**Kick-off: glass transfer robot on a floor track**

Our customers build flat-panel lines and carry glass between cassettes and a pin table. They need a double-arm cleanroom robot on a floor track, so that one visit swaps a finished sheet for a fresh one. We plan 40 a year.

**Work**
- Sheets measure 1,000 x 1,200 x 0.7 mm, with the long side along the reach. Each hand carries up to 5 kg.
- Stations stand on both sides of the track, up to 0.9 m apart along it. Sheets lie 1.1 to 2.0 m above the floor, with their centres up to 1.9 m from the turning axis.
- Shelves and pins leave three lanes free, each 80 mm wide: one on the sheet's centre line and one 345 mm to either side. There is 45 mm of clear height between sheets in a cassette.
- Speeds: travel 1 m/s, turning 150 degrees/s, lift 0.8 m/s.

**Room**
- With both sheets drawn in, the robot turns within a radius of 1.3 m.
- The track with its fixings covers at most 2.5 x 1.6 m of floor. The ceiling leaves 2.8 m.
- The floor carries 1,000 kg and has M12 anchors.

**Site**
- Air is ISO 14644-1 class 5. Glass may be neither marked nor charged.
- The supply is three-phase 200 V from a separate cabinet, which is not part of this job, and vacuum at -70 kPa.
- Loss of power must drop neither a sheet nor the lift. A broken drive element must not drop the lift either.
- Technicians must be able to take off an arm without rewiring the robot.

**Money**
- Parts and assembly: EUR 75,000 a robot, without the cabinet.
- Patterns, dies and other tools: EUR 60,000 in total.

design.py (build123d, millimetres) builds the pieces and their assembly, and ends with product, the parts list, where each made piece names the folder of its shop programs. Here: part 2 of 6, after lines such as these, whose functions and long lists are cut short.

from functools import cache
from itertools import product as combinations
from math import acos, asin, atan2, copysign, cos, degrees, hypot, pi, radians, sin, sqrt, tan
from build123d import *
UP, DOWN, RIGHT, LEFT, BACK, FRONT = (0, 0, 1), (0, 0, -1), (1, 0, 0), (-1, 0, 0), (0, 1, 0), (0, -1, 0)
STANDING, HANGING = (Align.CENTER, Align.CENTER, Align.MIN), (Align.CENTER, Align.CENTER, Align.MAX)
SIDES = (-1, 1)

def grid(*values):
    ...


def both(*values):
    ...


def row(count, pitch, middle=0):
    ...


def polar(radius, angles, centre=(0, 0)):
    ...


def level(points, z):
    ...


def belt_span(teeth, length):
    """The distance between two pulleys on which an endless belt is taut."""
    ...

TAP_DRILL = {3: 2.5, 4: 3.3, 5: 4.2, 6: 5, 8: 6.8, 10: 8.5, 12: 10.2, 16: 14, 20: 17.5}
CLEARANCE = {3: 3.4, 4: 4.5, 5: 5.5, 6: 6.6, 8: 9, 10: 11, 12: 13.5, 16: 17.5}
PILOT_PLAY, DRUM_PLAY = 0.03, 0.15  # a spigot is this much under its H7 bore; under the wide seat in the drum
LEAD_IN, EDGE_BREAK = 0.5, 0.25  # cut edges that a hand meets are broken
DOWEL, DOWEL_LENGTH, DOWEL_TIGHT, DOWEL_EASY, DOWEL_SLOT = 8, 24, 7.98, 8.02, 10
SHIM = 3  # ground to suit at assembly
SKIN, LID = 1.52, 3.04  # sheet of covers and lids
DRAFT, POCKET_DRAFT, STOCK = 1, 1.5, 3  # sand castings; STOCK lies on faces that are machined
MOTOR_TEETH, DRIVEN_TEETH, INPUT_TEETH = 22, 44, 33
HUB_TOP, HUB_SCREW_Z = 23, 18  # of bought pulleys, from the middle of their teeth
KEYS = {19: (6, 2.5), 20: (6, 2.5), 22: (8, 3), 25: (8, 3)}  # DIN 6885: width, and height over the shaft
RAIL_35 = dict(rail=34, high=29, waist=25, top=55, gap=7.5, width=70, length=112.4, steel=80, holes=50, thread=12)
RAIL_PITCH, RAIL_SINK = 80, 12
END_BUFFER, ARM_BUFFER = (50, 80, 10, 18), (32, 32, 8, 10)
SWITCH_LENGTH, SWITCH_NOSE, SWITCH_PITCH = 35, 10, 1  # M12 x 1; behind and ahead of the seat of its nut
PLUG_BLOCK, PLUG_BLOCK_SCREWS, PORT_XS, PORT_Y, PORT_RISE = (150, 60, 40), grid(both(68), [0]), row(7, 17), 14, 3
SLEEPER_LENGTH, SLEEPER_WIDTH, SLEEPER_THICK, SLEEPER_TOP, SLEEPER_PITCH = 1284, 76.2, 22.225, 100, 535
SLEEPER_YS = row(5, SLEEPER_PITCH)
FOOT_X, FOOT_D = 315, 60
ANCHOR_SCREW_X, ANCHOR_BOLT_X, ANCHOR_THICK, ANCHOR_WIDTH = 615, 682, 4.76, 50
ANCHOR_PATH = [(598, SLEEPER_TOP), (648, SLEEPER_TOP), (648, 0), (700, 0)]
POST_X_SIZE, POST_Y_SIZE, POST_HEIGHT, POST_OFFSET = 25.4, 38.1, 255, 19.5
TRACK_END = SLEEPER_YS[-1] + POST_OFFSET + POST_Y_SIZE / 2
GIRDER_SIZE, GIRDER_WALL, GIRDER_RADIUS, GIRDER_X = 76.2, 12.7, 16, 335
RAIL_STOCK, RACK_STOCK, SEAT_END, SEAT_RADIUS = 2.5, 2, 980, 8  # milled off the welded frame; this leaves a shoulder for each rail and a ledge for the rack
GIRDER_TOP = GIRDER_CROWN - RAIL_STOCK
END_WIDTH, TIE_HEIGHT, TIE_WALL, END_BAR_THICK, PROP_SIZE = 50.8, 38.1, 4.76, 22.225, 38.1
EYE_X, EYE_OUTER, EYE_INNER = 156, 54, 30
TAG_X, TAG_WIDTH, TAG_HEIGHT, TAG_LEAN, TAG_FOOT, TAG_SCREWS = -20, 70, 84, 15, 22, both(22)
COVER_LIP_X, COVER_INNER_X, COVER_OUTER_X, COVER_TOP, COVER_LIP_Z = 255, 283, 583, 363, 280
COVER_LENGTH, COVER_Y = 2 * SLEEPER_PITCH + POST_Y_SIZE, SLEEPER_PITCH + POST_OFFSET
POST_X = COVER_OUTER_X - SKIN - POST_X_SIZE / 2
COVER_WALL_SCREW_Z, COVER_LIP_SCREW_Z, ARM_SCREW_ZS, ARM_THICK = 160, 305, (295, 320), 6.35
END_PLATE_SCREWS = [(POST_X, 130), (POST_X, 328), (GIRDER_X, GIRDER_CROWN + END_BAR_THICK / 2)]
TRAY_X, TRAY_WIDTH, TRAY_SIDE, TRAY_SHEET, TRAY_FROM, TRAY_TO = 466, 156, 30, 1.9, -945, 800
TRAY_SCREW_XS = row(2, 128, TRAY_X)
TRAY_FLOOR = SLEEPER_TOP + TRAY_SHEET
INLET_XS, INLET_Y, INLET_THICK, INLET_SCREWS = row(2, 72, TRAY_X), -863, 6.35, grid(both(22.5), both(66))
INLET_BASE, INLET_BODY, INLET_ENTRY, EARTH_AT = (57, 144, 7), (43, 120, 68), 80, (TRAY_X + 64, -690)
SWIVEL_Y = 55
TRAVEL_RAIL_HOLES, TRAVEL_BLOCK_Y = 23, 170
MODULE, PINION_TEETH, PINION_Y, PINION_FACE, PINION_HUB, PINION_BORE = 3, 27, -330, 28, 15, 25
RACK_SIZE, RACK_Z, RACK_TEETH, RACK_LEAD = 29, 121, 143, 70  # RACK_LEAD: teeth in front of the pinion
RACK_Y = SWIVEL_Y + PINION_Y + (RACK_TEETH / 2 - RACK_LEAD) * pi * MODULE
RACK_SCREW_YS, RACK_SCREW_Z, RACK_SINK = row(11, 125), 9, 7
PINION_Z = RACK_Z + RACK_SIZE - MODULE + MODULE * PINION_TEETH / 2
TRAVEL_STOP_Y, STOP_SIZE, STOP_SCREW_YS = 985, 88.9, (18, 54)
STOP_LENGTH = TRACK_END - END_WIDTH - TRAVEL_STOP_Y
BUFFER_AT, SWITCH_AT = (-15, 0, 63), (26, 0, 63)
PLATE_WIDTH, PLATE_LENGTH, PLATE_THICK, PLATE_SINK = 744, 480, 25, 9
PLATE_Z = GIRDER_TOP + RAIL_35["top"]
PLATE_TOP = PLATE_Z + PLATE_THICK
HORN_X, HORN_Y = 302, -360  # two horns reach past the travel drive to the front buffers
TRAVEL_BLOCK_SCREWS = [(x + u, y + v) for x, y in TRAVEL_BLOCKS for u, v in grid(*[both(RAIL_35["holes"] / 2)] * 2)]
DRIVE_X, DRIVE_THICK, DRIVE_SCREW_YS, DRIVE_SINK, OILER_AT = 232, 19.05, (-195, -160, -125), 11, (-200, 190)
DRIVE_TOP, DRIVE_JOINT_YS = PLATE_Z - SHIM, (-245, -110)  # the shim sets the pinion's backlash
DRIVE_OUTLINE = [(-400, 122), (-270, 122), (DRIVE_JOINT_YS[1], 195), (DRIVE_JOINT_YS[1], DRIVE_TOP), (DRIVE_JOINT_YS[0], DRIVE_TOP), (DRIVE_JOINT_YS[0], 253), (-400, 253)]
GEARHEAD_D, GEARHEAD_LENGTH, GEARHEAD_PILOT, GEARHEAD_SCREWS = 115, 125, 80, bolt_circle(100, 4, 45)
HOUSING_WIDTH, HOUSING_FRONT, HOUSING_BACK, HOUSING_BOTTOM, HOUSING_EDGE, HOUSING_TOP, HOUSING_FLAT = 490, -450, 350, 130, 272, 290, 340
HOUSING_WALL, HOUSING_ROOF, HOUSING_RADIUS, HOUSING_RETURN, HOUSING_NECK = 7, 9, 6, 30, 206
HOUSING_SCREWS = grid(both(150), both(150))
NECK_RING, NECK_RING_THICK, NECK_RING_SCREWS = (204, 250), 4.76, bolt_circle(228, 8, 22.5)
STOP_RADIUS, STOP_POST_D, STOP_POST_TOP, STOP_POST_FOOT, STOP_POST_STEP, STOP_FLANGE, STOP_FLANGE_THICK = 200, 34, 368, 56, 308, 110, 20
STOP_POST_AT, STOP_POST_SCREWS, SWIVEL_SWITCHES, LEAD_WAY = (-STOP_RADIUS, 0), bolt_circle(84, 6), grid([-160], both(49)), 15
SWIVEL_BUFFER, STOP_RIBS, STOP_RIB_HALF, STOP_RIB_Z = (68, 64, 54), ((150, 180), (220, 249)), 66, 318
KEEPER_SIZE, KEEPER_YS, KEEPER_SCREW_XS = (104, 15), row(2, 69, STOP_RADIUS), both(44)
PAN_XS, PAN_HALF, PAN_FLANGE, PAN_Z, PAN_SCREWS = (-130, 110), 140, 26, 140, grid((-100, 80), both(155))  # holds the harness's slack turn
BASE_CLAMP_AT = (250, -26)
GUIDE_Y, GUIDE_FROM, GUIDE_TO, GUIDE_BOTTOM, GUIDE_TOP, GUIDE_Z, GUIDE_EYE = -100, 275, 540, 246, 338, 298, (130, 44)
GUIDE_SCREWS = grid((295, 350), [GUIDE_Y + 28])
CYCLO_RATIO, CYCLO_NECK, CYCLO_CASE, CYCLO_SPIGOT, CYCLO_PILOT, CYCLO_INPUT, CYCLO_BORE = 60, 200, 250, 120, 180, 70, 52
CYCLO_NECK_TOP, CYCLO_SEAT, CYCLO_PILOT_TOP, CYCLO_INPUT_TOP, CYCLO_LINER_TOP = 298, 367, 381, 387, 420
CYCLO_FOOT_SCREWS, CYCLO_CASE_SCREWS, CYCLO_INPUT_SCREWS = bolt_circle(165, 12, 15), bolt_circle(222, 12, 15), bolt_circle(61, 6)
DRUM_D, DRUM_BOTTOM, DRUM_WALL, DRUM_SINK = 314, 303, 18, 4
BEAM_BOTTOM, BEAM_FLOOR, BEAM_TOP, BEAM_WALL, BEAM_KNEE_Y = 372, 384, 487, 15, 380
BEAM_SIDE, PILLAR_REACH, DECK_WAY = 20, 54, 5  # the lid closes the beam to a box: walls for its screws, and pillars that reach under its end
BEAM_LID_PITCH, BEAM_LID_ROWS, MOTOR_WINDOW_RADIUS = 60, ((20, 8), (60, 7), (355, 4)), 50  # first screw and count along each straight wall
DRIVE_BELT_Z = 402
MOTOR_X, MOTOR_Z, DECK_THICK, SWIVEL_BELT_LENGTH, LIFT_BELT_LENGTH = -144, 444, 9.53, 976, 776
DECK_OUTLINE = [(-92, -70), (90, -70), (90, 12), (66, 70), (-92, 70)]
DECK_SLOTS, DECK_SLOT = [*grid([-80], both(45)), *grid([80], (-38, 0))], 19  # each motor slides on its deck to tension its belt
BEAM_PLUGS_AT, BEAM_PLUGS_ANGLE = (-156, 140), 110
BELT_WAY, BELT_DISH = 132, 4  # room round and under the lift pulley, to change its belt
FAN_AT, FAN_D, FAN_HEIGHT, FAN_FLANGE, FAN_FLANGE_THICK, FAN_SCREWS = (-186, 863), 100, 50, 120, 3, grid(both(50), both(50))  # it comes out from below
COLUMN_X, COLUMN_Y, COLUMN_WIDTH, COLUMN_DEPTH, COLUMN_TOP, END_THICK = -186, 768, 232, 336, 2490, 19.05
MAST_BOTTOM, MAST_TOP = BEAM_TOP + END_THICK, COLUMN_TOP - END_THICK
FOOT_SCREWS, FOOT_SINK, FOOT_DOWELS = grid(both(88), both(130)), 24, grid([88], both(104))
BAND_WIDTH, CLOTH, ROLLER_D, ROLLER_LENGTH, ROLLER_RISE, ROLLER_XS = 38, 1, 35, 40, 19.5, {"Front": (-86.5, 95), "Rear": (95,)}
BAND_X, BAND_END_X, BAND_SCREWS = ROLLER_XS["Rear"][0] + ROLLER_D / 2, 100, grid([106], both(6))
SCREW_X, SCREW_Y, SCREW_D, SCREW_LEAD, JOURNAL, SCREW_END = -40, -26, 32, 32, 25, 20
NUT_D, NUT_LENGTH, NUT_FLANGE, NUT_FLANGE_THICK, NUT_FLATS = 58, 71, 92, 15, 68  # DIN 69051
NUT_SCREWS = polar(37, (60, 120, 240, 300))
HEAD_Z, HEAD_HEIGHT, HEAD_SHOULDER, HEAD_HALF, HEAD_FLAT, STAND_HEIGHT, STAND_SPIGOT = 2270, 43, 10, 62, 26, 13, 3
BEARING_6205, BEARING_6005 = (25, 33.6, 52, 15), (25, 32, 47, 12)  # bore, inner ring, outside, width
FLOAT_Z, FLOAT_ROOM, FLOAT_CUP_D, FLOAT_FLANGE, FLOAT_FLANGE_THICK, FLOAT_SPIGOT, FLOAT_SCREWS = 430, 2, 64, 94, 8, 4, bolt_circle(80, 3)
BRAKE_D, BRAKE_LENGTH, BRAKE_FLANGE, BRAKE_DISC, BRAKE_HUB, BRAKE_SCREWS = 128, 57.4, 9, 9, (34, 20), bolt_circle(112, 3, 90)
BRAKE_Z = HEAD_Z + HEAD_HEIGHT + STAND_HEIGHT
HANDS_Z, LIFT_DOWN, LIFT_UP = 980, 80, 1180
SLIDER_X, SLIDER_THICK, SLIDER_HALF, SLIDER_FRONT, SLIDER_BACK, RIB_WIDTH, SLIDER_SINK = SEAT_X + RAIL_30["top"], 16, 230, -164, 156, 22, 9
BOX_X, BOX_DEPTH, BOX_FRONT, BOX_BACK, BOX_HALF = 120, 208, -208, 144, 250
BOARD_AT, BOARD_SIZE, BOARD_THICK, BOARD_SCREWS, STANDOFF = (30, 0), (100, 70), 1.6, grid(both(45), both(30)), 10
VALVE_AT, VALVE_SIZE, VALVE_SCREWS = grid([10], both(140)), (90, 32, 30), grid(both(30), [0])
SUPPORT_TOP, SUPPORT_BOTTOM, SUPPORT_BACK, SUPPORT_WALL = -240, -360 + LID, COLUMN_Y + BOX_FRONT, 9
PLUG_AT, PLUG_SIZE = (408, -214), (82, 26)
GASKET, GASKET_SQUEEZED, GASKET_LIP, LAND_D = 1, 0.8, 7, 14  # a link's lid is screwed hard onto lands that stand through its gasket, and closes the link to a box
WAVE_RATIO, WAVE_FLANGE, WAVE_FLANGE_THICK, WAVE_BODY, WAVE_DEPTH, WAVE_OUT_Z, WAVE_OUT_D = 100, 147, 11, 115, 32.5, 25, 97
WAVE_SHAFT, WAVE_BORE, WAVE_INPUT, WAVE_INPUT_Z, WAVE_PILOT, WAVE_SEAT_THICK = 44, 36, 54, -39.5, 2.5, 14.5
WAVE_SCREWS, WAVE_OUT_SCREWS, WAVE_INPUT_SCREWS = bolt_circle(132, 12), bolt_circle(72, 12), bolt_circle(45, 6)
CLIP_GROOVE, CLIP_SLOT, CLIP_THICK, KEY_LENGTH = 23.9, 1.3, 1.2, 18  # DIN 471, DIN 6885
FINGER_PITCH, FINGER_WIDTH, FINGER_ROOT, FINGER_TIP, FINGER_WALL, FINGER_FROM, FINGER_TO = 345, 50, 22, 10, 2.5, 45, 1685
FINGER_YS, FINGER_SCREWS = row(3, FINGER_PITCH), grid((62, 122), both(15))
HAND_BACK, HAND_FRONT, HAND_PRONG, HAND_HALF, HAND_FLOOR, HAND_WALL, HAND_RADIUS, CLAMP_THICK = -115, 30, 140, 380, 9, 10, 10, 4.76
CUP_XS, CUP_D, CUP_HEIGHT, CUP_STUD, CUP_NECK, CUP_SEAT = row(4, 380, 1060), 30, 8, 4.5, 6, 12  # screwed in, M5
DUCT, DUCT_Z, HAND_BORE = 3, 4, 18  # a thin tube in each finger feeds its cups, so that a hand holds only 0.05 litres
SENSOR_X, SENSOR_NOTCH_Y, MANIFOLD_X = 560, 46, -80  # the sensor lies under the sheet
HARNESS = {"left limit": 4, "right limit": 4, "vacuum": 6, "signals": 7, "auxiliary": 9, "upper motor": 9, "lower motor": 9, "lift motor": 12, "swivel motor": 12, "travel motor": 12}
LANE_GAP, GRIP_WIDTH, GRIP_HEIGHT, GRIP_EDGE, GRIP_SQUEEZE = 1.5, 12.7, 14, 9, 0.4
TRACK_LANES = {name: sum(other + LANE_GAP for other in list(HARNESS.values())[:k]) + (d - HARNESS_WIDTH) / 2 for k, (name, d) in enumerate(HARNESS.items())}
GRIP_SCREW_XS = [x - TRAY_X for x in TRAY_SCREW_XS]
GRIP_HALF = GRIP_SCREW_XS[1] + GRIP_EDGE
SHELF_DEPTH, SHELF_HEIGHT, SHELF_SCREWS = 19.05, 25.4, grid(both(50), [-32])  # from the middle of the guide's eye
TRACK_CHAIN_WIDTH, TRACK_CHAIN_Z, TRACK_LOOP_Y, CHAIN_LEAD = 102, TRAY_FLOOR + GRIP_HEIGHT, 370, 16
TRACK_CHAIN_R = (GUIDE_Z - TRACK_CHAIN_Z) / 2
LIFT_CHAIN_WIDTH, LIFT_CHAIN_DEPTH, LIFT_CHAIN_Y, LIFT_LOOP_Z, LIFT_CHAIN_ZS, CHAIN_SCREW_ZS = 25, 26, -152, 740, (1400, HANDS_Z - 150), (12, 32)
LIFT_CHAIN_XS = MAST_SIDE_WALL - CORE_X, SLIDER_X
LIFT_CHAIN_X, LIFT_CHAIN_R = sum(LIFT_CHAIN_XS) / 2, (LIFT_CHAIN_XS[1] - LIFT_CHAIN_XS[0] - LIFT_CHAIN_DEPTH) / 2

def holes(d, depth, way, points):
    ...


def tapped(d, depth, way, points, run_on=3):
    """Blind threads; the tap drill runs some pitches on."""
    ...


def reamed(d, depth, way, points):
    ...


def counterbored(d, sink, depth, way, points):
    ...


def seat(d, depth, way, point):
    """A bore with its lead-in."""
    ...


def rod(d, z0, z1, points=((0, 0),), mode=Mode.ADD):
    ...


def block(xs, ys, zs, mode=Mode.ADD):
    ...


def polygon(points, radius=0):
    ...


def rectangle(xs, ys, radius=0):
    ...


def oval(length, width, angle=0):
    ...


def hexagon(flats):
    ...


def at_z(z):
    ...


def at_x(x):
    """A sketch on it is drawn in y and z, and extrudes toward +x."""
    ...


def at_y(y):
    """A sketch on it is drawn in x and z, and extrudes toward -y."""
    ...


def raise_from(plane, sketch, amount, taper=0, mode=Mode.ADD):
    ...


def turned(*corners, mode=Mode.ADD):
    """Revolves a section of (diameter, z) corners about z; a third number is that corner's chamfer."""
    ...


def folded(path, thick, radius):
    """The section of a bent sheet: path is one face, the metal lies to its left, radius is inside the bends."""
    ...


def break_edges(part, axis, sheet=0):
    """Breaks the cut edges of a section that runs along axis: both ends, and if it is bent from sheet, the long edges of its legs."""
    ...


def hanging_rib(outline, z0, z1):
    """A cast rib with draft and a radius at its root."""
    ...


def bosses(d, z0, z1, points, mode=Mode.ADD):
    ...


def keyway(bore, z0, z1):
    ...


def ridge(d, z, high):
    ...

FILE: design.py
def make_wave_housing():
    body, top = WAVE_BODY - PILOT_PLAY, WAVE_OUT_Z - 4
    with BuildPart() as part:
        turned((WAVE_SHAFT + 0.2, -WAVE_DEPTH), (body, -WAVE_DEPTH, 0.8), (body, 0), (WAVE_FLANGE, 0), (WAVE_FLANGE, WAVE_FLANGE_THICK), (body, WAVE_FLANGE_THICK), (body, top, 0.8),
               (WAVE_OUT_D + 0.2, top), *ridge(WAVE_OUT_D + 0.2, 11, 4)[::-1], (WAVE_OUT_D + 0.2, 2), (WAVE_SHAFT + 0.2, 2))
        holes(CLEARANCE[5], WAVE_FLANGE_THICK, DOWN, level(WAVE_SCREWS, 0))
    return part.part


def make_wave_output():
    with BuildPart() as part:
        turned((WAVE_SHAFT + 0.2, 2.1), (WAVE_OUT_D - PILOT_PLAY, 2.1), *ridge(WAVE_OUT_D - PILOT_PLAY, 11, 4), (WAVE_OUT_D - PILOT_PLAY, WAVE_OUT_Z, LEAD_IN), (WAVE_SHAFT + 0.2, WAVE_OUT_Z))
        holes(5, 7.5, UP, level(WAVE_OUT_SCREWS, WAVE_OUT_Z))
    return part.part


def make_wave_input():
    with BuildPart() as part:
        turned((WAVE_BORE, WAVE_INPUT_Z), (WAVE_INPUT - PILOT_PLAY, WAVE_INPUT_Z, LEAD_IN), (WAVE_INPUT - PILOT_PLAY, -WAVE_DEPTH - 0.1), (WAVE_SHAFT, -WAVE_DEPTH - 0.1), (WAVE_SHAFT, WAVE_OUT_Z - 1), (WAVE_BORE, WAVE_OUT_Z - 1))
        holes(4, 4.5, DOWN, level(WAVE_INPUT_SCREWS, WAVE_INPUT_Z))
    return part.part


LOCK_NUT_Z, LOCK_NUT_HEIGHT = HEAD_Z + HEAD_SHOULDER + 2 * BEARING_6205[3], 9
FLOAT_TOP = FLOAT_Z + BEARING_6205[3]
SCREW_KEY_ZS = DRIVE_BELT_Z + HUB_TOP - KEY_LENGTH / 2 - 1, BRAKE_Z + BRAKE_FLANGE + BRAKE_HUB[1] / 2


def make_ball_screw():
    """Its ends are machined to order."""
    low, step, shoulder, top = DRIVE_BELT_Z - 14, DRIVE_BELT_Z + HUB_TOP, HEAD_Z + HEAD_SHOULDER, BRAKE_Z + 36
    with BuildPart() as part:
        turned((0, low), (SCREW_END, low, LEAD_IN), (SCREW_END, step), (JOURNAL, step, LEAD_IN), (JOURNAL, FLOAT_Z - CLIP_SLOT), (CLIP_GROOVE, FLOAT_Z - CLIP_SLOT), (CLIP_GROOVE, FLOAT_Z), (JOURNAL, FLOAT_Z),
               (JOURNAL, FLOAT_TOP), (SCREW_D, FLOAT_TOP, LEAD_IN), (SCREW_D, shoulder, LEAD_IN), (JOURNAL, shoulder), (JOURNAL, LOCK_NUT_Z + 12, 1), (SCREW_END, LOCK_NUT_Z + 12), (SCREW_END, top, LEAD_IN), (0, top))
        for z in SCREW_KEY_ZS:
            raise_from(at_x(SCREW_END / 2 - 3.5), Pos(0, z) * oval(KEY_LENGTH, KEYS[SCREW_END][0], 90), 4, mode=Mode.SUBTRACT)
    return part.part


def make_ball_nut():
    with BuildPart() as part:
        rod(NUT_FLANGE, -NUT_FLANGE_THICK, 0)
        block(both(NUT_FLATS / 2), both(NUT_FLANGE), both(NUT_LENGTH), Mode.INTERSECT)
        turned((0, 0), (NUT_D - PILOT_PLAY, 0), (NUT_D - PILOT_PLAY, NUT_LENGTH - NUT_FLANGE_THICK, 0.8), (0, NUT_LENGTH - NUT_FLANGE_THICK))
        rod(SCREW_D + 0.1, -NUT_LENGTH, NUT_LENGTH, mode=Mode.SUBTRACT)
        holes(CLEARANCE[8], NUT_FLANGE_THICK, UP, level(NUT_SCREWS, 0))
    return part.part


def make_lock_nut():
    with BuildPart() as part:
        turned((JOURNAL, 0), (32, 0), (38, 2), (38, LOCK_NUT_HEIGHT), (JOURNAL, LOCK_NUT_HEIGHT))
        with PolarLocations(19, 4):
            Box(4, 5, 2 * LOCK_NUT_HEIGHT, mode=Mode.SUBTRACT)
    return part.part


def make_brake_body():
    coil = BRAKE_FLANGE + BRAKE_DISC
    with BuildPart() as part:
        rod(BRAKE_D, 0, BRAKE_FLANGE - 0.2)
        turned((0, coil + 0.2), (BRAKE_D, coil + 0.2), (BRAKE_D, BRAKE_LENGTH, 1.3), (0, BRAKE_LENGTH))
        rod(10, 0, coil + 1, BRAKE_SCREWS)
        rod(BRAKE_HUB[0] + 1, 0, BRAKE_LENGTH, mode=Mode.SUBTRACT)
        holes(6.4, BRAKE_LENGTH, DOWN, level(BRAKE_SCREWS, 0))
    return part.part


def make_brake_disc():
    with BuildPart() as part:
        rod(100, BRAKE_FLANGE, BRAKE_FLANGE + BRAKE_DISC)
        rod(BRAKE_HUB[0], BRAKE_FLANGE, BRAKE_FLANGE + BRAKE_HUB[1])
        rod(SCREW_END, 0, BRAKE_LENGTH, mode=Mode.SUBTRACT)
        keyway(SCREW_END, 0, BRAKE_LENGTH)
    return part.part


@cache
def make_circlip():
    with BuildPart() as part:
        rod(28.7, 0, CLIP_THICK, [(0.6, 0)])
        block((-16.3, -11), both(6.1), (0, CLIP_THICK))
        rod(CLIP_GROOVE, 0, CLIP_THICK, mode=Mode.SUBTRACT)
        block((-17, 0), both(2.1), (0, CLIP_THICK), Mode.SUBTRACT)
        rod(2, 0, CLIP_THICK, grid([-14], both(4.1)), Mode.SUBTRACT)
    return part.part


@cache
def make_shaft_key(shaft):
    width, height = KEYS[shaft]
    deep = min(width, 7) - height
    with BuildPart() as part:
        raise_from(at_x(shaft / 2 - deep), oval(KEY_LENGTH, width, 90), deep + height)
    return part.part


def make_buffer(size):
    d, length, stud, reach = size
    with BuildPart() as part:
        turned((0, -reach), (stud, -reach, 0.6), (stud, 0), (d, 0), (d, length, 2), (0, length))
    return part.part


def make_swivel_buffer():
    """The post presses its middle; its far corners bear on the ribs."""
    length, width, high = SWIVEL_BUFFER
    with BuildPart() as part:
        raise_from(Plane.XY, rectangle(both(length / 2), both(width / 2), 4), high)
    return part.part


def make_limit_switch():
    with BuildPart() as part:
        rod(12, -SWITCH_LENGTH, SWITCH_NOSE)
        raise_from(Plane.XY, hexagon(17), 4)
    return part.part


def make_band_roller():
    # Stud, bearings and roller are one solid
    with BuildPart() as part:
        turned((0, -18), (10, -18, 0.8), (10, 0), (16, 0), (16, 1), (ROLLER_D, 1, LEAD_IN), (ROLLER_D, 1 + ROLLER_LENGTH, LEAD_IN), (0, 1 + ROLLER_LENGTH))
        raise_from(at_z(1 + ROLLER_LENGTH), hexagon(5), -5, mode=Mode.SUBTRACT)
    return part.part


ROLLER_ZS = MAST_BOTTOM + ROLLER_RISE, MAST_TOP - ROLLER_RISE


def round_rollers(xs, radius):
    with BuildSketch() as face:
        with Locations(*grid(xs, ROLLER_ZS)):
            Circle(radius)
        add(rectangle((xs[0] - radius, xs[-1] + radius), ROLLER_ZS))
        if len(xs) > 1:
            add(rectangle(xs, (ROLLER_ZS[0] - radius, ROLLER_ZS[1] + radius)))
    return face.sketch


def make_band(xs):
    """From one end of a slider's rib round its rollers to the other."""
    ends = row(2, 2 * SLIDER_HALF, HANDS_Z)
    with BuildSketch() as side:
        add(round_rollers(xs, ROLLER_D / 2 + CLOTH))
        add(round_rollers(xs, ROLLER_D / 2), mode=Mode.SUBTRACT)
        add(rectangle((BAND_END_X, BAND_X + CLOTH), (ends[0] - CLOTH, ends[1] + CLOTH)))
        add(rectangle((BAND_END_X, BOX_X), ends), mode=Mode.SUBTRACT)
    with BuildPart() as part:
        raise_from(at_y(BAND_WIDTH / 2), side.sketch, BAND_WIDTH)
        rod(CLEARANCE[4], ends[0] - CLOTH, ends[1] + CLOTH, BAND_SCREWS, Mode.SUBTRACT)
    return part.part


def chain_loop(radius, depth, legs):
    """A U round the origin, open toward +y; legs: where its left and its right leg end."""
    with BuildSketch() as face:
        Circle(radius + depth / 2)
        Circle(radius - depth / 2, mode=Mode.SUBTRACT)
        add(rectangle(both(radius + depth), (0, radius + depth)), mode=Mode.SUBTRACT)
        for side, end in zip(SIDES, legs):
            add(rectangle(row(2, depth, side * radius), (0, end)))
    return face.sketch


def chain_sleeve(plane, radius, depth, width, legs):
    """A cleanroom chain runs in a closed cloth sleeve; only the sleeve is drawn"""
    raise_from(plane.offset(-width / 2), chain_loop(radius, depth, legs), width)
    raise_from(plane.offset(CLOTH - width / 2), chain_loop(radius, depth - 2 * CLOTH, legs), width - 2 * CLOTH, mode=Mode.SUBTRACT)


def make_track_chain():
    ends, depth = (SLEEPER_YS[2], SWIVEL_Y + SHELF_Y), 2 * GRIP_HEIGHT
    with BuildPart() as part:
        chain_sleeve(Plane((0, TRACK_LOOP_Y, TRACK_CHAIN_Z + TRACK_CHAIN_R), UP, RIGHT), TRACK_CHAIN_R, depth, TRACK_CHAIN_WIDTH, [TRACK_LOOP_Y - y - CHAIN_LEAD for y in ends])
        for y, z in zip(ends, (TRAY_FLOOR, GUIDE_Z - GRIP_HEIGHT)):  # its tongues are squeezed under the cable clamps
            block(both(TRACK_CHAIN_WIDTH / 2), (y - GRIP_WIDTH / 2, y + CHAIN_LEAD), (z, z + CLOTH))
    return part.part


def make_lift_chain():
    with BuildPart() as part:
        chain_sleeve(Plane((LIFT_CHAIN_X, 0, LIFT_LOOP_Z), RIGHT, FRONT), LIFT_CHAIN_R, LIFT_CHAIN_DEPTH, LIFT_CHAIN_WIDTH, [z - LIFT_LOOP_Z for z in LIFT_CHAIN_ZS])
        for side, x, z in zip(SIDES, LIFT_CHAIN_XS, LIFT_CHAIN_ZS):  # tongues
            block((x, x - side * CLOTH), both(LIFT_CHAIN_WIDTH / 2), (z, z + sum(CHAIN_SCREW_ZS)))
            holes(CLEARANCE[5], CLOTH, (side, 0, 0), [(x, 0, z + up) for up in CHAIN_SCREW_ZS])
    return part.part


def make_cable_bush():
    bore = CYCLO_BORE - 5
    with BuildPart() as part:
        turned((bore - 3, -10), (bore + 0.04, -10, LEAD_IN), (bore + 0.04, 0), (bore + 3, 0), (bore + 3, 3, 0.8), (bore - 3, 3, 1.5))
    return part.part


def make_plug_block():
    length, width, high = PLUG_BLOCK
    with BuildPart() as part:
        raise_from(Plane.XY, rectangle(both(length / 2), both(width / 2), 4), high)
        with Locations(*level(grid(PORT_XS, both(PORT_Y)), high)):  # keyed plugs, in and out
            Box(14, 24, PORT_RISE, align=STANDING)
        holes(CLEARANCE[5], high, DOWN, level(PLUG_BLOCK_SCREWS, 0))
    return part.part


def make_lubricator():
    with BuildPart() as part:
        turned((0, -DRIVE_THICK), (10, -DRIVE_THICK), (10, 0), (20, 0), (20, 8), (50, 20), (50, 95, 4), (0, 95))
    return part.part


def make_inlet_socket():
    (base_x, base_y, foot), (width, length, high) = INLET_BASE, INLET_BODY
    with BuildPart() as part:
        raise_from(Plane.XY, rectangle(both(base_x / 2), both(base_y / 2), 4), foot)
        raise_from(Plane.XY, rectangle(both(width / 2), both(length / 2), 4), high)
        raise_from(at_z(high), rectangle(both(width / 2 - 4), both(length / 2 - 4), 2), -16, mode=Mode.SUBTRACT)
        block((0, width / 2 - 2), (-40, -34), (high - 16, high))  # coding rib
        block(both(17), (length / 2, INLET_ENTRY), (foot + 2, high - 4))  # gland frame, which seals and grips each cable
        holes(CLEARANCE[5], foot, DOWN, level(INLET_SCREWS, 0))
    return part.part


TERMINAL_THICK, TERMINAL_SLEEVE, TERMINAL_REACH, WASHER_THICK = 0.8, 4.9, 17.8, 0.6


def make_ring_terminal():
    with BuildPart() as part:
        rod(9.5, 0, TERMINAL_THICK)
        block((0, 11), both(1.7), (0, TERMINAL_THICK))
        with Locations(Plane((TERMINAL_REACH, 0, TERMINAL_SLEEVE / 2 + 0.1), z_dir=RIGHT)):
            Cylinder(TERMINAL_SLEEVE / 2, 10.5, align=HANGING)
        holes(5.3, TERMINAL_THICK, DOWN, [(0, 0, 0)])
    return part.part


def make_toothed_washer():
    with BuildPart() as part:
        rod(10, 0, WASHER_THICK)
        rod(5.3, 0, WASHER_THICK, mode=Mode.SUBTRACT)
        with PolarLocations(5, 8):
            Box(2.4, 1, 2 * WASHER_THICK, mode=Mode.SUBTRACT)
    return part.part


def make_fan():
    with BuildPart() as part:
        raise_from(Plane.XY, rectangle(both(FAN_FLANGE / 2), both(FAN_FLANGE / 2), 6), -FAN_FLANGE_THICK)
        turned((0, 0), (FAN_D, 0), (FAN_D, FAN_HEIGHT, 1), (FAN_D - 8, FAN_HEIGHT), (FAN_D - 8, 22), (36, 22), (36, FAN_HEIGHT), (0, FAN_HEIGHT))
        holes(CLEARANCE[4], FAN_FLANGE_THICK, UP, level(FAN_SCREWS, 0))
    return part.part


def make_valve():
    length, width, high = VALVE_SIZE
    with BuildPart() as part:
        raise_from(Plane.XY, rectangle(both(length / 2), both(width / 2), 2), high)
        block((-22, 0), both(11), (high, high + 28))  # solenoid
        block((2, 24), both(14), (high, high + 20))  # vacuum switch
        holes(CLEARANCE[4], high, DOWN, level(VALVE_SCREWS, 0))
        holes(6, 8, LEFT, [(-length / 2, -7, high / 2)])
        holes(6, 8, RIGHT, [(length / 2, -7, high / 2)])
        holes(4, 8, LEFT, [(-length / 2, 7, high / 2)])
    return part.part


def make_gland():
    with BuildPart() as part:
        turned((5, -8), (12, -8, 0.8), (12, 0), (12, 15), (8, 19), (5, 19))
        raise_from(Plane.XY, hexagon(15), 4)
        raise_from(at_z(7), hexagon(15), 8)
        rod(5, 0, 19, mode=Mode.SUBTRACT)
    return part.part


def make_standoff():
    with BuildPart() as part:
        raise_from(Plane.XY, hexagon(5.5), STANDOFF)
        rod(3, -6, 0)
        holes(3, 7, UP, [(0, 0, STANDOFF)])
    return part.part


def make_plug():
    length, width = PLUG_SIZE
    with BuildPart() as part:
        raise_from(Plane.XY, oval(length + 3, width + 3), 1.5)
        raise_from(Plane.XY, oval(length, width), -SUPPORT_WALL)
        raise_from(at_z(-SUPPORT_WALL), oval(length + 1.5, width + 1.5), -3, 30)  # lip
    return part.part


def make_port_plug():
    with BuildPart() as part:
        turned((0, -8), (6, -8, LEAD_IN), (6, 0), (8, 0), (8, 14, LEAD_IN), (0, 14))
    return part.part


def finger_section(x, inset=0):
    """The top is flat; the underside rises from the clamp to the tip."""
    depth = FINGER_ROOT - (FINGER_ROOT - FINGER_TIP) * max(x - HAND_PRONG, 0) / (FINGER_TO - HAND_PRONG)
    return at_x(x) * rectangle(both(FINGER_WIDTH / 2 - inset), (FINGER_ROOT / 2 - depth + inset, FINGER_ROOT / 2 - inset))


def make_finger():
    """A hollow carbon finger with bonded plugs, cup seats and vacuum duct."""
    top = FINGER_ROOT / 2
    with BuildPart() as part:
        loft([finger_section(x) for x in (FINGER_FROM, HAND_PRONG, FINGER_TO)], ruled=True)
        loft([finger_section(x, FINGER_WALL) for x in (HAND_PRONG + 5, FINGER_TO - 10)], ruled=True, mode=Mode.SUBTRACT)
        with Locations(Plane((HAND_PRONG, 0, DUCT_Z), z_dir=RIGHT)):
            Cylinder(DUCT / 2 + 1, CUP_XS[-1] - HAND_PRONG, align=STANDING)
        rod(CUP_SEAT, DUCT_Z - DUCT, top, grid(CUP_XS, [0]))
        holes(DUCT, CUP_XS[-1] - FINGER_FROM, LEFT, [(FINGER_FROM, 0, DUCT_Z)])
        holes(4, 14, LEFT, [(FINGER_FROM, 0, DUCT_Z)])  # push-in port
        holes(5, CUP_STUD + LEAD_IN, UP, grid(CUP_XS, [0], [top]))
        holes(TAP_DRILL[5], top - DUCT_Z + 1, UP, grid(CUP_XS, [0], [top]))
        holes(CLEARANCE[5], FINGER_ROOT, UP, level(FINGER_SCREWS, top))
        block((SENSOR_X - 14, SENSOR_X + 14), (FINGER_WIDTH / 2 - 8, FINGER_WIDTH / 2), (top - 10, top))
        holes(3, 6, BACK, grid(row(2, 18, SENSOR_X), [FINGER_WIDTH / 2], [top - 6]))
    return part.part


def make_cup_fitting():
    with BuildPart() as part:
        turned((0, -CUP_STUD), (5, -CUP_STUD, 0.4), (5, 0), (CUP_SEAT, 0), (CUP_SEAT, 1.5), (CUP_NECK, 1.5), (CUP_NECK, 3.5), (9, 3.5), (9, 5), (0, 5))
        raise_from(at_z(5), hexagon(DUCT), -5 - CUP_STUD, mode=Mode.SUBTRACT)
    return part.part


def make_vacuum_cup():
    """Its lip follows the sheet, and drains its charge."""
    with BuildPart() as part:
        turned((CUP_NECK, 1.5), (14, 1.5), (16, 4), (CUP_D, CUP_HEIGHT - 0.8), (CUP_D, CUP_HEIGHT), (CUP_D - 3, CUP_HEIGHT), (14, 5.5), (9, 5.5), (9, 3.5), (CUP_NECK, 3.5))
    return part.part


def make_sheet_sensor():
    with BuildPart() as part:
        raise_from(Plane.XY, rectangle(both(15), both(5.5), 1), 8)
        holes(CLEARANCE[3], 8, DOWN, grid(both(9), [0], [0]))
    return part.part


def make_manifold():
    with BuildPart() as part:
        raise_from(Plane.XY, rectangle(both(9), both(20), 2), 12)
        holes(CLEARANCE[4], 12, DOWN, grid([-4], both(12), [0]))
    return part.part


# ================================================================ track
def make_sleeper():
    with BuildPart() as part:
        block(both(SLEEPER_LENGTH / 2), both(SLEEPER_WIDTH / 2), (-SLEEPER_THICK, 0))
        break_edges(part, Axis.X)
        holes(20, SLEEPER_THICK, UP, grid(both(FOOT_X), [0], [0]))
        holes(12, SLEEPER_THICK, UP, grid(both(ANCHOR_SCREW_X), [0], [0]))
        holes(CLEARANCE[8], SLEEPER_THICK, UP, grid(both(POST_X), both(POST_OFFSET), [0]))
        tapped(6, 14, UP, grid(both(*TRAY_SCREW_XS), [0], [0]))
    return part.part


def girder_seats():
    """Seen from above: what the cutter takes for the rail and for the rack, and the height that it leaves."""
    edges = RAIL_35["rail"] / 2, RACK_STOCK - GIRDER_SIZE / 2
    return [(rectangle((-GIRDER_SIZE, x), both(SEAT_END), SEAT_RADIUS), z - SLEEPER_TOP) for x, z in zip(edges, (GIRDER_TOP, RACK_Z))]


def make_girder():
    half, top = GIRDER_SIZE / 2, GIRDER_TOP - SLEEPER_TOP
    with BuildPart() as part:
        raise_from(at_y(TRACK_END), rectangle(both(half), (0, GIRDER_SIZE), GIRDER_RADIUS), 2 * TRACK_END)
        room = rectangle(both(half - GIRDER_WALL), (GIRDER_WALL, GIRDER_SIZE - GIRDER_WALL), GIRDER_RADIUS - GIRDER_WALL)
        raise_from(at_y(TRACK_END), room, 2 * TRACK_END, mode=Mode.SUBTRACT)
        for outline, z in girder_seats():
            raise_from(at_z(z), outline, GIRDER_SIZE, mode=Mode.SUBTRACT)
        holes(8, GIRDER_WALL - RAIL_STOCK, UP, grid([0], row(TRAVEL_RAIL_HOLES, RAIL_PITCH), [top]))
        holes(12, GIRDER_WALL, UP, grid([0], both(*(TRAVEL_STOP_Y + y for y in STOP_SCREW_YS)), [GIRDER_SIZE]))
        holes(6, GIRDER_WALL - RACK_STOCK, LEFT, grid([RACK_STOCK - half], [RACK_Y + y for y in RACK_SCREW_YS], [RACK_Z + RACK_SCREW_Z - SLEEPER_TOP]))
    return part.part


TIE_HALF = GIRDER_X - GIRDER_SIZE / 2


def make_end_tie():
    with BuildPart() as part:
        raise_from(at_x(-TIE_HALF), rectangle(both(END_WIDTH / 2), (0, TIE_HEIGHT), TIE_WALL + 1), 2 * TIE_HALF)
        raise_from(at_x(-TIE_HALF), rectangle(both(END_WIDTH / 2 - TIE_WALL), (TIE_WALL, TIE_HEIGHT - TIE_WALL), 1), 2 * TIE_HALF, mode=Mode.SUBTRACT)
    return part.part


def make_end_prop():
    with BuildPart() as part:
        Box(PROP_SIZE, PROP_SIZE, GIRDER_SIZE - TIE_HEIGHT, align=STANDING)
    return part.part


TAG_Y = -END_WIDTH / 2 + 9


def make_end_bar():
    with BuildPart() as part:
        block(both(GIRDER_X + GIRDER_SIZE / 2 - GIRDER_RADIUS), both(END_WIDTH / 2), (0, END_BAR_THICK))
        holes(12, END_BAR_THICK, DOWN, grid(both(EYE_X), [0], [0]))
        tapped(5, 11, FRONT, grid(both(GIRDER_X), [-END_WIDTH / 2], [END_BAR_THICK / 2]))
        tapped(4, 9, UP, grid([TAG_X + x for x in TAG_SCREWS], [TAG_Y], [END_BAR_THICK]))
    return part.part


def make_tag_plate():
    knee = TAG_FOOT - 9
    with BuildPart() as part:
        raise_from(at_x(-TAG_WIDTH / 2), folded([(-9, 0), (knee, 0), (knee + TAG_HEIGHT * tan(radians(TAG_LEAN)), TAG_HEIGHT)], SKIN, 2), TAG_WIDTH)
        holes(CLEARANCE[4], SKIN, DOWN, grid(TAG_SCREWS, [0], [0]))
    return part.part


def make_anchor_bracket():
    with BuildPart() as part:
        raise_from(at_y(ANCHOR_WIDTH / 2), folded(ANCHOR_PATH, ANCHOR_THICK, 6), ANCHOR_WIDTH)
        holes(CLEARANCE[12], ANCHOR_THICK, DOWN, [(ANCHOR_SCREW_X, 0, SLEEPER_TOP), (ANCHOR_BOLT_X, 0, 0)])
    return part.part


def make_cover_post():
    x, y = POST_X_SIZE / 2, POST_Y_SIZE / 2
    with BuildPart() as part:
        Box(POST_X_SIZE, POST_Y_SIZE, POST_HEIGHT, align=STANDING)
        tapped(8, 21, DOWN, [(0, 0, 0)])
        tapped(5, 11, RIGHT, [(x, 0, COVER_WALL_SCREW_Z - SLEEPER_TOP)])
        tapped(5, 11, LEFT, [(-x, 0, z - SLEEPER_TOP) for z in ARM_SCREW_ZS])
        for side in SIDES:
            tapped(5, 11, (0, side, 0), [(0, side * y, z - SLEEPER_TOP) for _, z in END_PLATE_SCREWS[:2]])
    return part.part


def make_cover_arm():
    lip, post, top = COVER_LIP_X + SKIN, POST_X - POST_X_SIZE / 2, COVER_TOP - SKIN
    with BuildPart() as part:
        raise_from(at_y(POST_Y_SIZE / 2), folded([(post, ARM_SCREW_ZS[0] - 12), (post, top), (lip, top), (lip, COVER_LIP_SCREW_Z - 15)], ARM_THICK, 9), POST_Y_SIZE)
        holes(CLEARANCE[5], ARM_THICK, RIGHT, grid([post], [0], ARM_SCREW_ZS))
        holes(5, ARM_THICK, LEFT, [(lip, 0, COVER_LIP_SCREW_Z)])
    return part.part


def make_track_cover(brushed=True):
    path = [(COVER_OUTER_X, SLEEPER_TOP + 0.5), (COVER_OUTER_X, COVER_TOP), (COVER_LIP_X, COVER_TOP), (COVER_LIP_X, COVER_LIP_Z)]
    with BuildPart() as part:
        raise_from(at_y(COVER_LENGTH / 2), folded(path, SKIN, 2), COVER_LENGTH)
        if brushed:
            break_edges(part, Axis.Y, SKIN)
        holes(CLEARANCE[5], SKIN, RIGHT, grid([COVER_OUTER_X], row(3, SLEEPER_PITCH), [COVER_WALL_SCREW_Z]))
        holes(CLEARANCE[5], SKIN, LEFT, grid([COVER_LIP_X], row(3, SLEEPER_PITCH), [COVER_LIP_SCREW_Z]))
    return part.part


def make_end_plate():
    outline = [(COVER_INNER_X, SLEEPER_TOP), (COVER_OUTER_X, SLEEPER_TOP), (COVER_OUTER_X, COVER_TOP), (COVER_LIP_X, COVER_TOP), (COVER_LIP_X, COVER_LIP_Z), (COVER_INNER_X, COVER_LIP_Z)]
    with BuildPart() as part:
        raise_from(at_y(SKIN / 2), polygon(outline, 3), SKIN)
        holes(CLEARANCE[5], SKIN, BACK, [(x, SKIN / 2, z) for x, z in END_PLATE_SCREWS])
    return part.part

def make_cable_tray(brushed=True):
    half = TRAY_WIDTH / 2
    with BuildPart() as part:
        raise_from(at_y(TRAY_TO), folded([(-half, TRAY_SIDE), (-half, 0), (half, 0), (half, TRAY_SIDE)], TRAY_SHEET, 2), TRAY_TO - TRAY_FROM)
        if brushed:
            break_edges(part, Axis.Y, TRAY_SHEET)
        holes(CLEARANCE[6], TRAY_SHEET, DOWN, grid(GRIP_SCREW_XS, SLEEPER_YS[1:4], [0]))
    return part.part


def make_inlet_plate():
    with BuildPart() as part:
        raise_from(Plane.XY, rectangle(row(2, 2 * GRIP_HALF, TRAY_X), (INLET_Y - INLET_BASE[1] / 2, SLEEPER_YS[1] + 12), 4), INLET_THICK)
        holes(5, INLET_THICK, DOWN, level([EARTH_AT, *((x + u, INLET_Y + v) for x in INLET_XS for u, v in INLET_SCREWS)], 0))
        holes(CLEARANCE[6], INLET_THICK, DOWN, grid(TRAY_SCREW_XS, SLEEPER_YS[1:2], [0]))
    return part.part


def make_track_clamp():
    """One half; two of them, screwed shut, squeeze each jacket by GRIP_SQUEEZE."""
    with BuildSketch() as side:
        add(rectangle(both(GRIP_HALF), (-GRIP_HEIGHT, 0)))
        add(rectangle(both(TRACK_CHAIN_WIDTH / 2 + 1), (-GRIP_HEIGHT, GASKET_SQUEEZED * CLOTH - GRIP_HEIGHT)), mode=Mode.SUBTRACT)  # for the chain's tongue
        for name, lane in TRACK_LANES.items():
            with Locations((lane, GRIP_SQUEEZE / 2)):
                Circle(HARNESS[name] / 2, mode=Mode.SUBTRACT)
    with BuildPart() as part:
        raise_from(at_y(GRIP_WIDTH / 2), side.sketch, GRIP_WIDTH)
        holes(CLEARANCE[6], GRIP_HEIGHT, UP, grid(GRIP_SCREW_XS, [0], [0]))
    return part.part


def make_stop_block():
    with BuildPart() as part:
        block(both(STOP_SIZE / 2), (0, STOP_LENGTH), (0, STOP_SIZE))
        holes(CLEARANCE[12], STOP_SIZE, UP, grid([0], STOP_SCREW_YS, [STOP_SIZE]))
        tapped(END_BUFFER[2], END_BUFFER[3] + 3, FRONT, [BUFFER_AT])
        holes(12, SWITCH_LENGTH + 3, FRONT, [SWITCH_AT])  # M12 x 1
        holes(12 - SWITCH_PITCH, STOP_LENGTH, FRONT, [SWITCH_AT])
    return part.part


# ================================================================ carriage
def make_carriage_plate():
    x, y = PLATE_WIDTH / 2, PLATE_LENGTH / 2
    half = [(HORN_X, -y), (HORN_X, HORN_Y), (x, HORN_Y), (x, y)]
    with BuildPart() as part:
        raise_from(Plane.XY, polygon(half + [(-u, v) for u, v in half[::-1]], 10), PLATE_THICK)
        seat(CYCLO_SPIGOT, PLATE_THICK, UP, (0, 0, PLATE_THICK))
        holes(STOP_POST_FOOT, PLATE_THICK, DOWN, [(*STOP_POST_AT, 0)])
        counterbored(8, PLATE_SINK, PLATE_THICK, UP, level(TRAVEL_BLOCK_SCREWS, PLATE_THICK))
        counterbored(10, DRIVE_SINK, PLATE_THICK, UP, grid([DRIVE_X + DRIVE_THICK / 2], DRIVE_SCREW_YS, [PLATE_THICK]))
        holes(CLEARANCE[12], PLATE_THICK, DOWN, level(CYCLO_FOOT_SCREWS, 0))
        holes(CLEARANCE[8], PLATE_THICK, DOWN, level(HOUSING_SCREWS, 0))
        holes(LEAD_WAY, PLATE_THICK, DOWN, level(SWIVEL_SWITCHES, 0))
        holes(12, PLATE_THICK, DOWN, [(STOP_POST_AT[0] + u, v, 0) for u, v in STOP_POST_SCREWS])
        tapped(6, 12, UP, level(GUIDE_SCREWS, PLATE_THICK))
        tapped(6, 14, DOWN, [(BASE_CLAMP_AT[0], BASE_CLAMP_AT[1] + v, 0) for v in GRIP_SCREW_XS])
        tapped(5, 11, DOWN, level(PAN_SCREWS, 0))
    return part.part


def make_stop_post():
    foot, step, top = STOP_POST_FOOT - PILOT_PLAY, STOP_POST_STEP - PLATE_Z, STOP_POST_TOP - PLATE_Z
    with BuildPart() as part:
        turned((0, -STOP_FLANGE_THICK), (STOP_FLANGE, -STOP_FLANGE_THICK, 1), (STOP_FLANGE, 0, 1), (foot, 0), (foot, step, 2), (STOP_POST_D, step, 2.5), (STOP_POST_D, top, 2), (0, top))
        holes(CLEARANCE[12], STOP_FLANGE_THICK, UP, level(STOP_POST_SCREWS, 0))
    return part.part


def make_cable_pan(brushed=True):
    half = [(PAN_HALF + PAN_FLANGE, PLATE_Z), (PAN_HALF, PLATE_Z), (PAN_HALF, PAN_Z)]
    with BuildPart() as part:
        raise_from(at_x(PAN_XS[0]), folded(half + [(-y, z) for y, z in half[::-1]], SKIN, 2), PAN_XS[1] - PAN_XS[0])
        if brushed:
            break_edges(part, Axis.X, SKIN)
        holes(CLEARANCE[5], SKIN, UP, level(PAN_SCREWS, PLATE_Z))
    return part.part


def make_drive_shim():
    with BuildPart() as part:
        raise_from(Plane.XY, rectangle((0, DRIVE_THICK), (DRIVE_JOINT_YS[0] + 5, DRIVE_JOINT_YS[1]), 2), SHIM)
        holes(CLEARANCE[10], SHIM, DOWN, grid([DRIVE_THICK / 2], DRIVE_SCREW_YS, [0]))
    return part.part


def make_drive_bracket():
    with BuildPart() as part:
        raise_from(at_x(0), polygon(DRIVE_OUTLINE, 4), DRIVE_THICK)
        seat(GEARHEAD_PILOT, DRIVE_THICK, LEFT, (0, PINION_Y, PINION_Z))
        holes(CLEARANCE[10], DRIVE_THICK, LEFT, [(0, PINION_Y + u, PINION_Z + v) for u, v in GEARHEAD_SCREWS])
        holes(10, DRIVE_THICK, LEFT, [(0, *OILER_AT)])
        tapped(10, 20, UP, grid([DRIVE_THICK / 2], DRIVE_SCREW_YS, [DRIVE_TOP]))
    return part.part


def housing_body(wall, roof, reach=0):
    """The base housing's outside, or with wall and roof the room in it."""
    x, flat, edge, bottom = HOUSING_WIDTH / 2 - wall, both(HOUSING_FLAT / 2), HOUSING_EDGE - roof, HOUSING_BOTTOM - reach
    plan = lambda lean: rectangle(both(x - lean), (HOUSING_FRONT + wall + lean, HOUSING_BACK - wall - lean))
    with BuildPart() as part:
        loft([at_z(bottom) * plan((edge - bottom) * tan(radians(DRAFT))), at_z(edge) * plan(0), at_z(HOUSING_TOP - roof) * rectangle(flat, flat)], ruled=True)
        fillet(part.edges().filter_by_position(Axis.Z, bottom + 1, edge + 0.1), HOUSING_RADIUS - 2 * bool(wall))
    return part.part


def housing_room(stock=0, reach=1):
    ceiling = HOUSING_TOP - HOUSING_ROOF
    with BuildPart() as part:
        add(housing_body(HOUSING_WALL, HOUSING_ROOF, reach))
        bosses(22, ceiling, PLATE_TOP - stock, HOUSING_SCREWS, Mode.SUBTRACT)
    return part.part


def housing_block(reach=0):
    """Before the room is taken out of it."""
    front, back, ceiling = HOUSING_FRONT + HOUSING_RETURN, HOUSING_BACK - HOUSING_RETURN, HOUSING_TOP - HOUSING_ROOF
    with BuildPart() as part:
        add(housing_body(0, 0))
        sides = polygon([(front - 5, HOUSING_BOTTOM - 1), (back + 5, HOUSING_BOTTOM - 1), (back - 5, PLATE_TOP + 1), (front + 5, PLATE_TOP + 1)])
        raise_from(at_x(-HOUSING_WIDTH), sides, 2 * HOUSING_WIDTH, mode=Mode.SUBTRACT)  # the carriage plate reaches out here
        with Locations((*STOP_POST_AT, PLATE_TOP + 5)):
            Cone(STOP_POST_FOOT / 2 + 2, STOP_POST_FOOT / 2 + 3, HOUSING_TOP - PLATE_TOP, align=STANDING, mode=Mode.SUBTRACT)
        add(housing_body(HOUSING_WALL, HOUSING_ROOF, reach))
        turned((0, ceiling), (HOUSING_NECK, ceiling), (HOUSING_NECK + 1, HOUSING_TOP), (0, HOUSING_TOP), mode=Mode.SUBTRACT)
    return part.part


def make_base_housing():
    with BuildPart() as part:
        add(housing_block())
        add(housing_room(), mode=Mode.SUBTRACT)
        tapped(8, 18, DOWN, level(HOUSING_SCREWS, PLATE_TOP))
        holes(12, HOUSING_ROOF, UP, level(SWIVEL_SWITCHES, HOUSING_TOP))  # M12 x 1
        holes(4, HOUSING_ROOF, UP, level(NECK_RING_SCREWS, HOUSING_TOP))
    return part.part


def make_neck_ring():
    with BuildPart() as part:
        rod(NECK_RING[1], 0, NECK_RING_THICK)
        rod(NECK_RING[0], 0, NECK_RING_THICK, mode=Mode.SUBTRACT)
        holes(CLEARANCE[4], NECK_RING_THICK, DOWN, level(NECK_RING_SCREWS, 0))
    return part.part


def make_cable_guide():
    """The moving end of the track's cable loop."""
    foot = PLATE_WIDTH / 2
    with BuildPart() as part:
        raise_from(at_x(GUIDE_FROM), folded([(GUIDE_Y, GUIDE_TOP), (GUIDE_Y, PLATE_TOP), (GUIDE_Y + 42, PLATE_TOP)], LID, 4), foot - GUIDE_FROM)
        wing = [(foot, PLATE_TOP + 12), (foot + 8, PLATE_TOP + 12), (foot + 8, GUIDE_BOTTOM), (GUIDE_TO, GUIDE_BOTTOM), (GUIDE_TO, GUIDE_TOP), (foot, GUIDE_TOP)]
        raise_from(at_y(GUIDE_Y + LID), polygon(wing), LID)
        raise_from(at_y(GUIDE_Y + LID), Pos(TRAY_X, GUIDE_Z) * oval(*GUIDE_EYE), LID, mode=Mode.SUBTRACT)
        holes(CLEARANCE[6], LID, DOWN, level(GUIDE_SCREWS, PLATE_TOP))
        holes(CLEARANCE[6], LID, FRONT, [(TRAY_X + x, GUIDE_Y, GUIDE_Z + z) for x, z in SHELF_SCREWS])
    return part.part


SHELF_Y = GUIDE_Y + LID + SHELF_DEPTH / 2


def make_clamp_shelf():
    """Carries the clamp behind the guide's eye."""
    top = -GRIP_HEIGHT
    with BuildPart() as part:
        block(both(GRIP_HALF), both(SHELF_DEPTH / 2), (top - SHELF_HEIGHT, top))
        tapped(6, 15, UP, grid(GRIP_SCREW_XS, [0], [top]))
        holes(6, SHELF_DEPTH, FRONT, [(x, -SHELF_DEPTH / 2, z) for x, z in SHELF_SCREWS])
    return part.part


# ================================================================ beam
SCREW_AT = COLUMN_X + SCREW_X, COLUMN_Y + SCREW_Y
SWIVEL_SPAN, LIFT_SPAN = (belt_span((DRIVEN_TEETH, MOTOR_TEETH), length) for length in (SWIVEL_BELT_LENGTH, LIFT_BELT_LENGTH))
SWIVEL_MOTOR_AT, LIFT_MOTOR_AT = (MOTOR_X, sqrt(SWIVEL_SPAN ** 2 - MOTOR_X ** 2)), (MOTOR_X, SCREW_AT[1] - sqrt(LIFT_SPAN ** 2 - (MOTOR_X - SCREW_AT[0]) ** 2))
DECK_SCREWS = [(x + u, y + v) for x, y in (SWIVEL_MOTOR_AT, LIFT_MOTOR_AT) for u, v in DECK_SLOTS]
BEAM_PLUGS = Pos(*BEAM_PLUGS_AT, BEAM_FLOOR) * Rot(0, 0, BEAM_PLUGS_ANGLE)
BEAM_PLUG_SCREWS = polar(PLUG_BLOCK_SCREWS[1][0], (BEAM_PLUGS_ANGLE, BEAM_PLUGS_ANGLE + 180), BEAM_PLUGS_AT)
COLUMN_FRONT = COLUMN_Y - COLUMN_DEPTH / 2
BEAM_SHRINK = (BEAM_TOP - BEAM_BOTTOM) * tan(radians(DRAFT))


def aimed(start, end, z=0):
    """A frame at start whose x axis looks at end."""
    return Pos(*start, z) * Rot(0, 0, degrees(atan2(end[1] - start[1], end[0] - start[0])))


SWIVEL_BELT, LIFT_BELT = aimed((0, 0), SWIVEL_MOTOR_AT), aimed(SCREW_AT, LIFT_MOTOR_AT)


def under_column(points):
    return [(COLUMN_X + x, COLUMN_Y + y) for x, y in points]


def beam_corners():
    """From the drum's right side round the column to its left side."""
    left, right, back = COLUMN_X - COLUMN_WIDTH / 2 - 2, COLUMN_X + COLUMN_WIDTH / 2 + 2, COLUMN_Y + COLUMN_DEPTH / 2 + 2
    touch = lambda p, side: polar(DRUM_D / 2, [degrees(atan2(p[1], p[0]) + side * acos(DRUM_D / 2 / hypot(*p)))])[0]
    return [touch((right, COLUMN_FRONT), -1), (right, COLUMN_FRONT), (right, back), (left, back), (left, BEAM_KNEE_Y), touch((left, BEAM_KNEE_Y), 1)]


def beam_outline(inset=0):
    corners = beam_corners()
    with BuildSketch() as face:
        with BuildLine():
            FilletPolyline(*corners, radius=BEAM_WALL + 8)
            ThreePointArc(corners[-1], (0, -DRUM_D / 2), corners[0])
        make_face()
        if inset:
            offset(amount=-inset)
    return face.sketch


def beam_lid_screws():
    corners, inset = [Vector(p) for p in beam_corners()], BEAM_SIDE / 2
    along = lambda a, b, by: tuple(a + (b - a).normalized() * by + (b - a).normalized().rotate(Axis.Z, 90) * inset)[:2]
    walls = zip((corners[:2], corners[4:], corners[3:5]), BEAM_LID_ROWS)
    return [*polar(DRUM_D / 2 - inset, row(4, 45, 290)), *(along(*ends, first + k * BEAM_LID_PITCH) for ends, (first, count) in walls for k in range(count))]


def stop_ribs():
    """Two arcs, with the buffer's pocket across them."""
    length, width, _ = SWIVEL_BUFFER
    with BuildSketch() as ribs:
        for inner, outer in STOP_RIBS[::-1]:
            Circle(outer)
            Circle(inner, mode=Mode.SUBTRACT)
        add(rectangle(both(STOP_RIB_HALF), (0, 2 * STOP_RADIUS)), mode=Mode.INTERSECT)
        add(rectangle(both(length / 2 + 0.5), row(2, width + 1, STOP_RADIUS)), mode=Mode.SUBTRACT)
        fillet(ribs.vertices(), 2.5)
    return ribs.faces()


def deck_way():
    """The room in which the lift motor's deck slides."""
    with BuildSketch() as way:
        add(Pos(*LIFT_MOTOR_AT) * polygon(DECK_OUTLINE, 8))
        offset(amount=DECK_WAY)
    return way.sketch


@cache
def beam_casting(stock=0):
    with BuildSketch() as room:
        add(beam_outline(BEAM_SIDE))
        add(deck_way())
        add(rectangle(row(2, COLUMN_WIDTH, COLUMN_X), row(2, COLUMN_DEPTH, COLUMN_Y)))
        add(beam_outline(BEAM_WALL), mode=Mode.INTERSECT)  # the walls are thinner beside that deck and under the column
        with Locations(SCREW_AT):
            Circle(BELT_WAY / 2)
        for x, y in FOOT_SCREWS:  # pillars under the column
            wall, inward = COLUMN_X + (COLUMN_WIDTH if x > 0 else -COLUMN_WIDTH), COLUMN_X + x + (-19 if x > 0 else 19)
            ys = sorted((COLUMN_Y + y + (60 if y > 0 else -PILLAR_REACH), COLUMN_Y + y + (-1 if y > 0 else 1) * (38 if x > 0 else 19)))
            add(rectangle(sorted((wall, inward)), ys, 16), mode=Mode.SUBTRACT)
        offset(amount=-8)
        offset(amount=8)  # leaves R8 in the corners
    with BuildPart() as pocket:
        raise_from(at_z(BEAM_FLOOR), room.sketch, BEAM_TOP + stock + 1 - BEAM_FLOOR, -POCKET_DRAFT)
        fillet(pocket.faces().sort_by(Axis.Z)[0].edges(), 5)
    skirt, lean = DRUM_D - 2 * DRUM_WALL, 2 * (BEAM_BOTTOM - DRUM_BOTTOM) * tan(radians(DRAFT))
    with BuildPart() as part:
        raise_from(at_z(BEAM_BOTTOM), beam_outline(), BEAM_TOP + stock - BEAM_BOTTOM, DRAFT)
        turned((0, BEAM_BOTTOM), (DRUM_D, BEAM_BOTTOM), (DRUM_D - lean, DRUM_BOTTOM, 2), (skirt, DRUM_BOTTOM, 2), (skirt - 2 * lean, CYCLO_SEAT - STOCK, 4), (0, CYCLO_SEAT - STOCK))
        for rib in stop_ribs():
            add(hanging_rib(rib, BEAM_BOTTOM, STOP_RIB_Z))
        add(pocket.part, mode=Mode.SUBTRACT)
        bosses(22, BEAM_FLOOR, MOTOR_Z - DECK_THICK + stock, DECK_SCREWS)
        with Locations((*SCREW_AT, BEAM_FLOOR)):
            Cone(BELT_WAY / 2 - 5.5 - BELT_DISH, BELT_WAY / 2 - 5.5, BELT_DISH, align=HANGING, mode=Mode.SUBTRACT)
        with Locations((*FAN_AT, BEAM_BOTTOM)):
            Cone(FAN_D / 2 + 1, FAN_D / 2 + 1.5, BEAM_FLOOR - BEAM_BOTTOM, align=STANDING, mode=Mode.SUBTRACT)
        bore = CYCLO_PILOT - 2 * STOCK
        turned((0, CYCLO_SEAT - STOCK), (bore, CYCLO_SEAT - STOCK), (bore - 1, BEAM_BOTTOM), (bore, BEAM_FLOOR), (0, BEAM_FLOOR), mode=Mode.SUBTRACT)
    return part.part


def make_beam():
    with BuildPart() as part:
        add(beam_casting())
        holes(CYCLO_CASE + 4, STOCK, DOWN, [(0, 0, CYCLO_SEAT - STOCK)])
        seat(CYCLO_PILOT, BEAM_FLOOR - CYCLO_SEAT, DOWN, (0, 0, CYCLO_SEAT))
        counterbored(10, DRUM_SINK, BEAM_FLOOR - CYCLO_SEAT, UP, level(CYCLO_CASE_SCREWS, BEAM_FLOOR))
        counterbored(16, FOOT_SINK, BEAM_TOP - BEAM_BOTTOM, DOWN, level(under_column(FOOT_SCREWS), BEAM_BOTTOM))
        reamed(DOWEL_TIGHT, DOWEL_LENGTH / 2 + 1, UP, level(under_column(FOOT_DOWELS), BEAM_TOP))
        tapped(8, 18, UP, level(DECK_SCREWS, MOTOR_Z - DECK_THICK))
        holes(5, BEAM_FLOOR - BEAM_BOTTOM, DOWN, level(BEAM_PLUG_SCREWS[:1], BEAM_BOTTOM))
        tapped(5, 12, UP, level(BEAM_PLUG_SCREWS[1:], BEAM_FLOOR))  # over the drum's skirt
        holes(4, BEAM_FLOOR - BEAM_BOTTOM, DOWN, [(FAN_AT[0] + x, FAN_AT[1] + y, BEAM_BOTTOM) for x, y in FAN_SCREWS])
        tapped(8, 15, UP, level(beam_lid_screws(), BEAM_TOP))
        tapped(5, 11, DOWN, grid(KEEPER_SCREW_XS, KEEPER_YS, [STOP_RIB_Z]))
    return part.part


def make_buffer_keeper():
    with BuildPart() as part:
        raise_from(Plane.XY, rectangle(*(both(v / 2) for v in KEEPER_SIZE), 3), LID)
        holes(CLEARANCE[5], LID, DOWN, grid(KEEPER_SCREW_XS, [0], [0]))
    return part.part


SWIVEL_PULLEY_WEB = 8
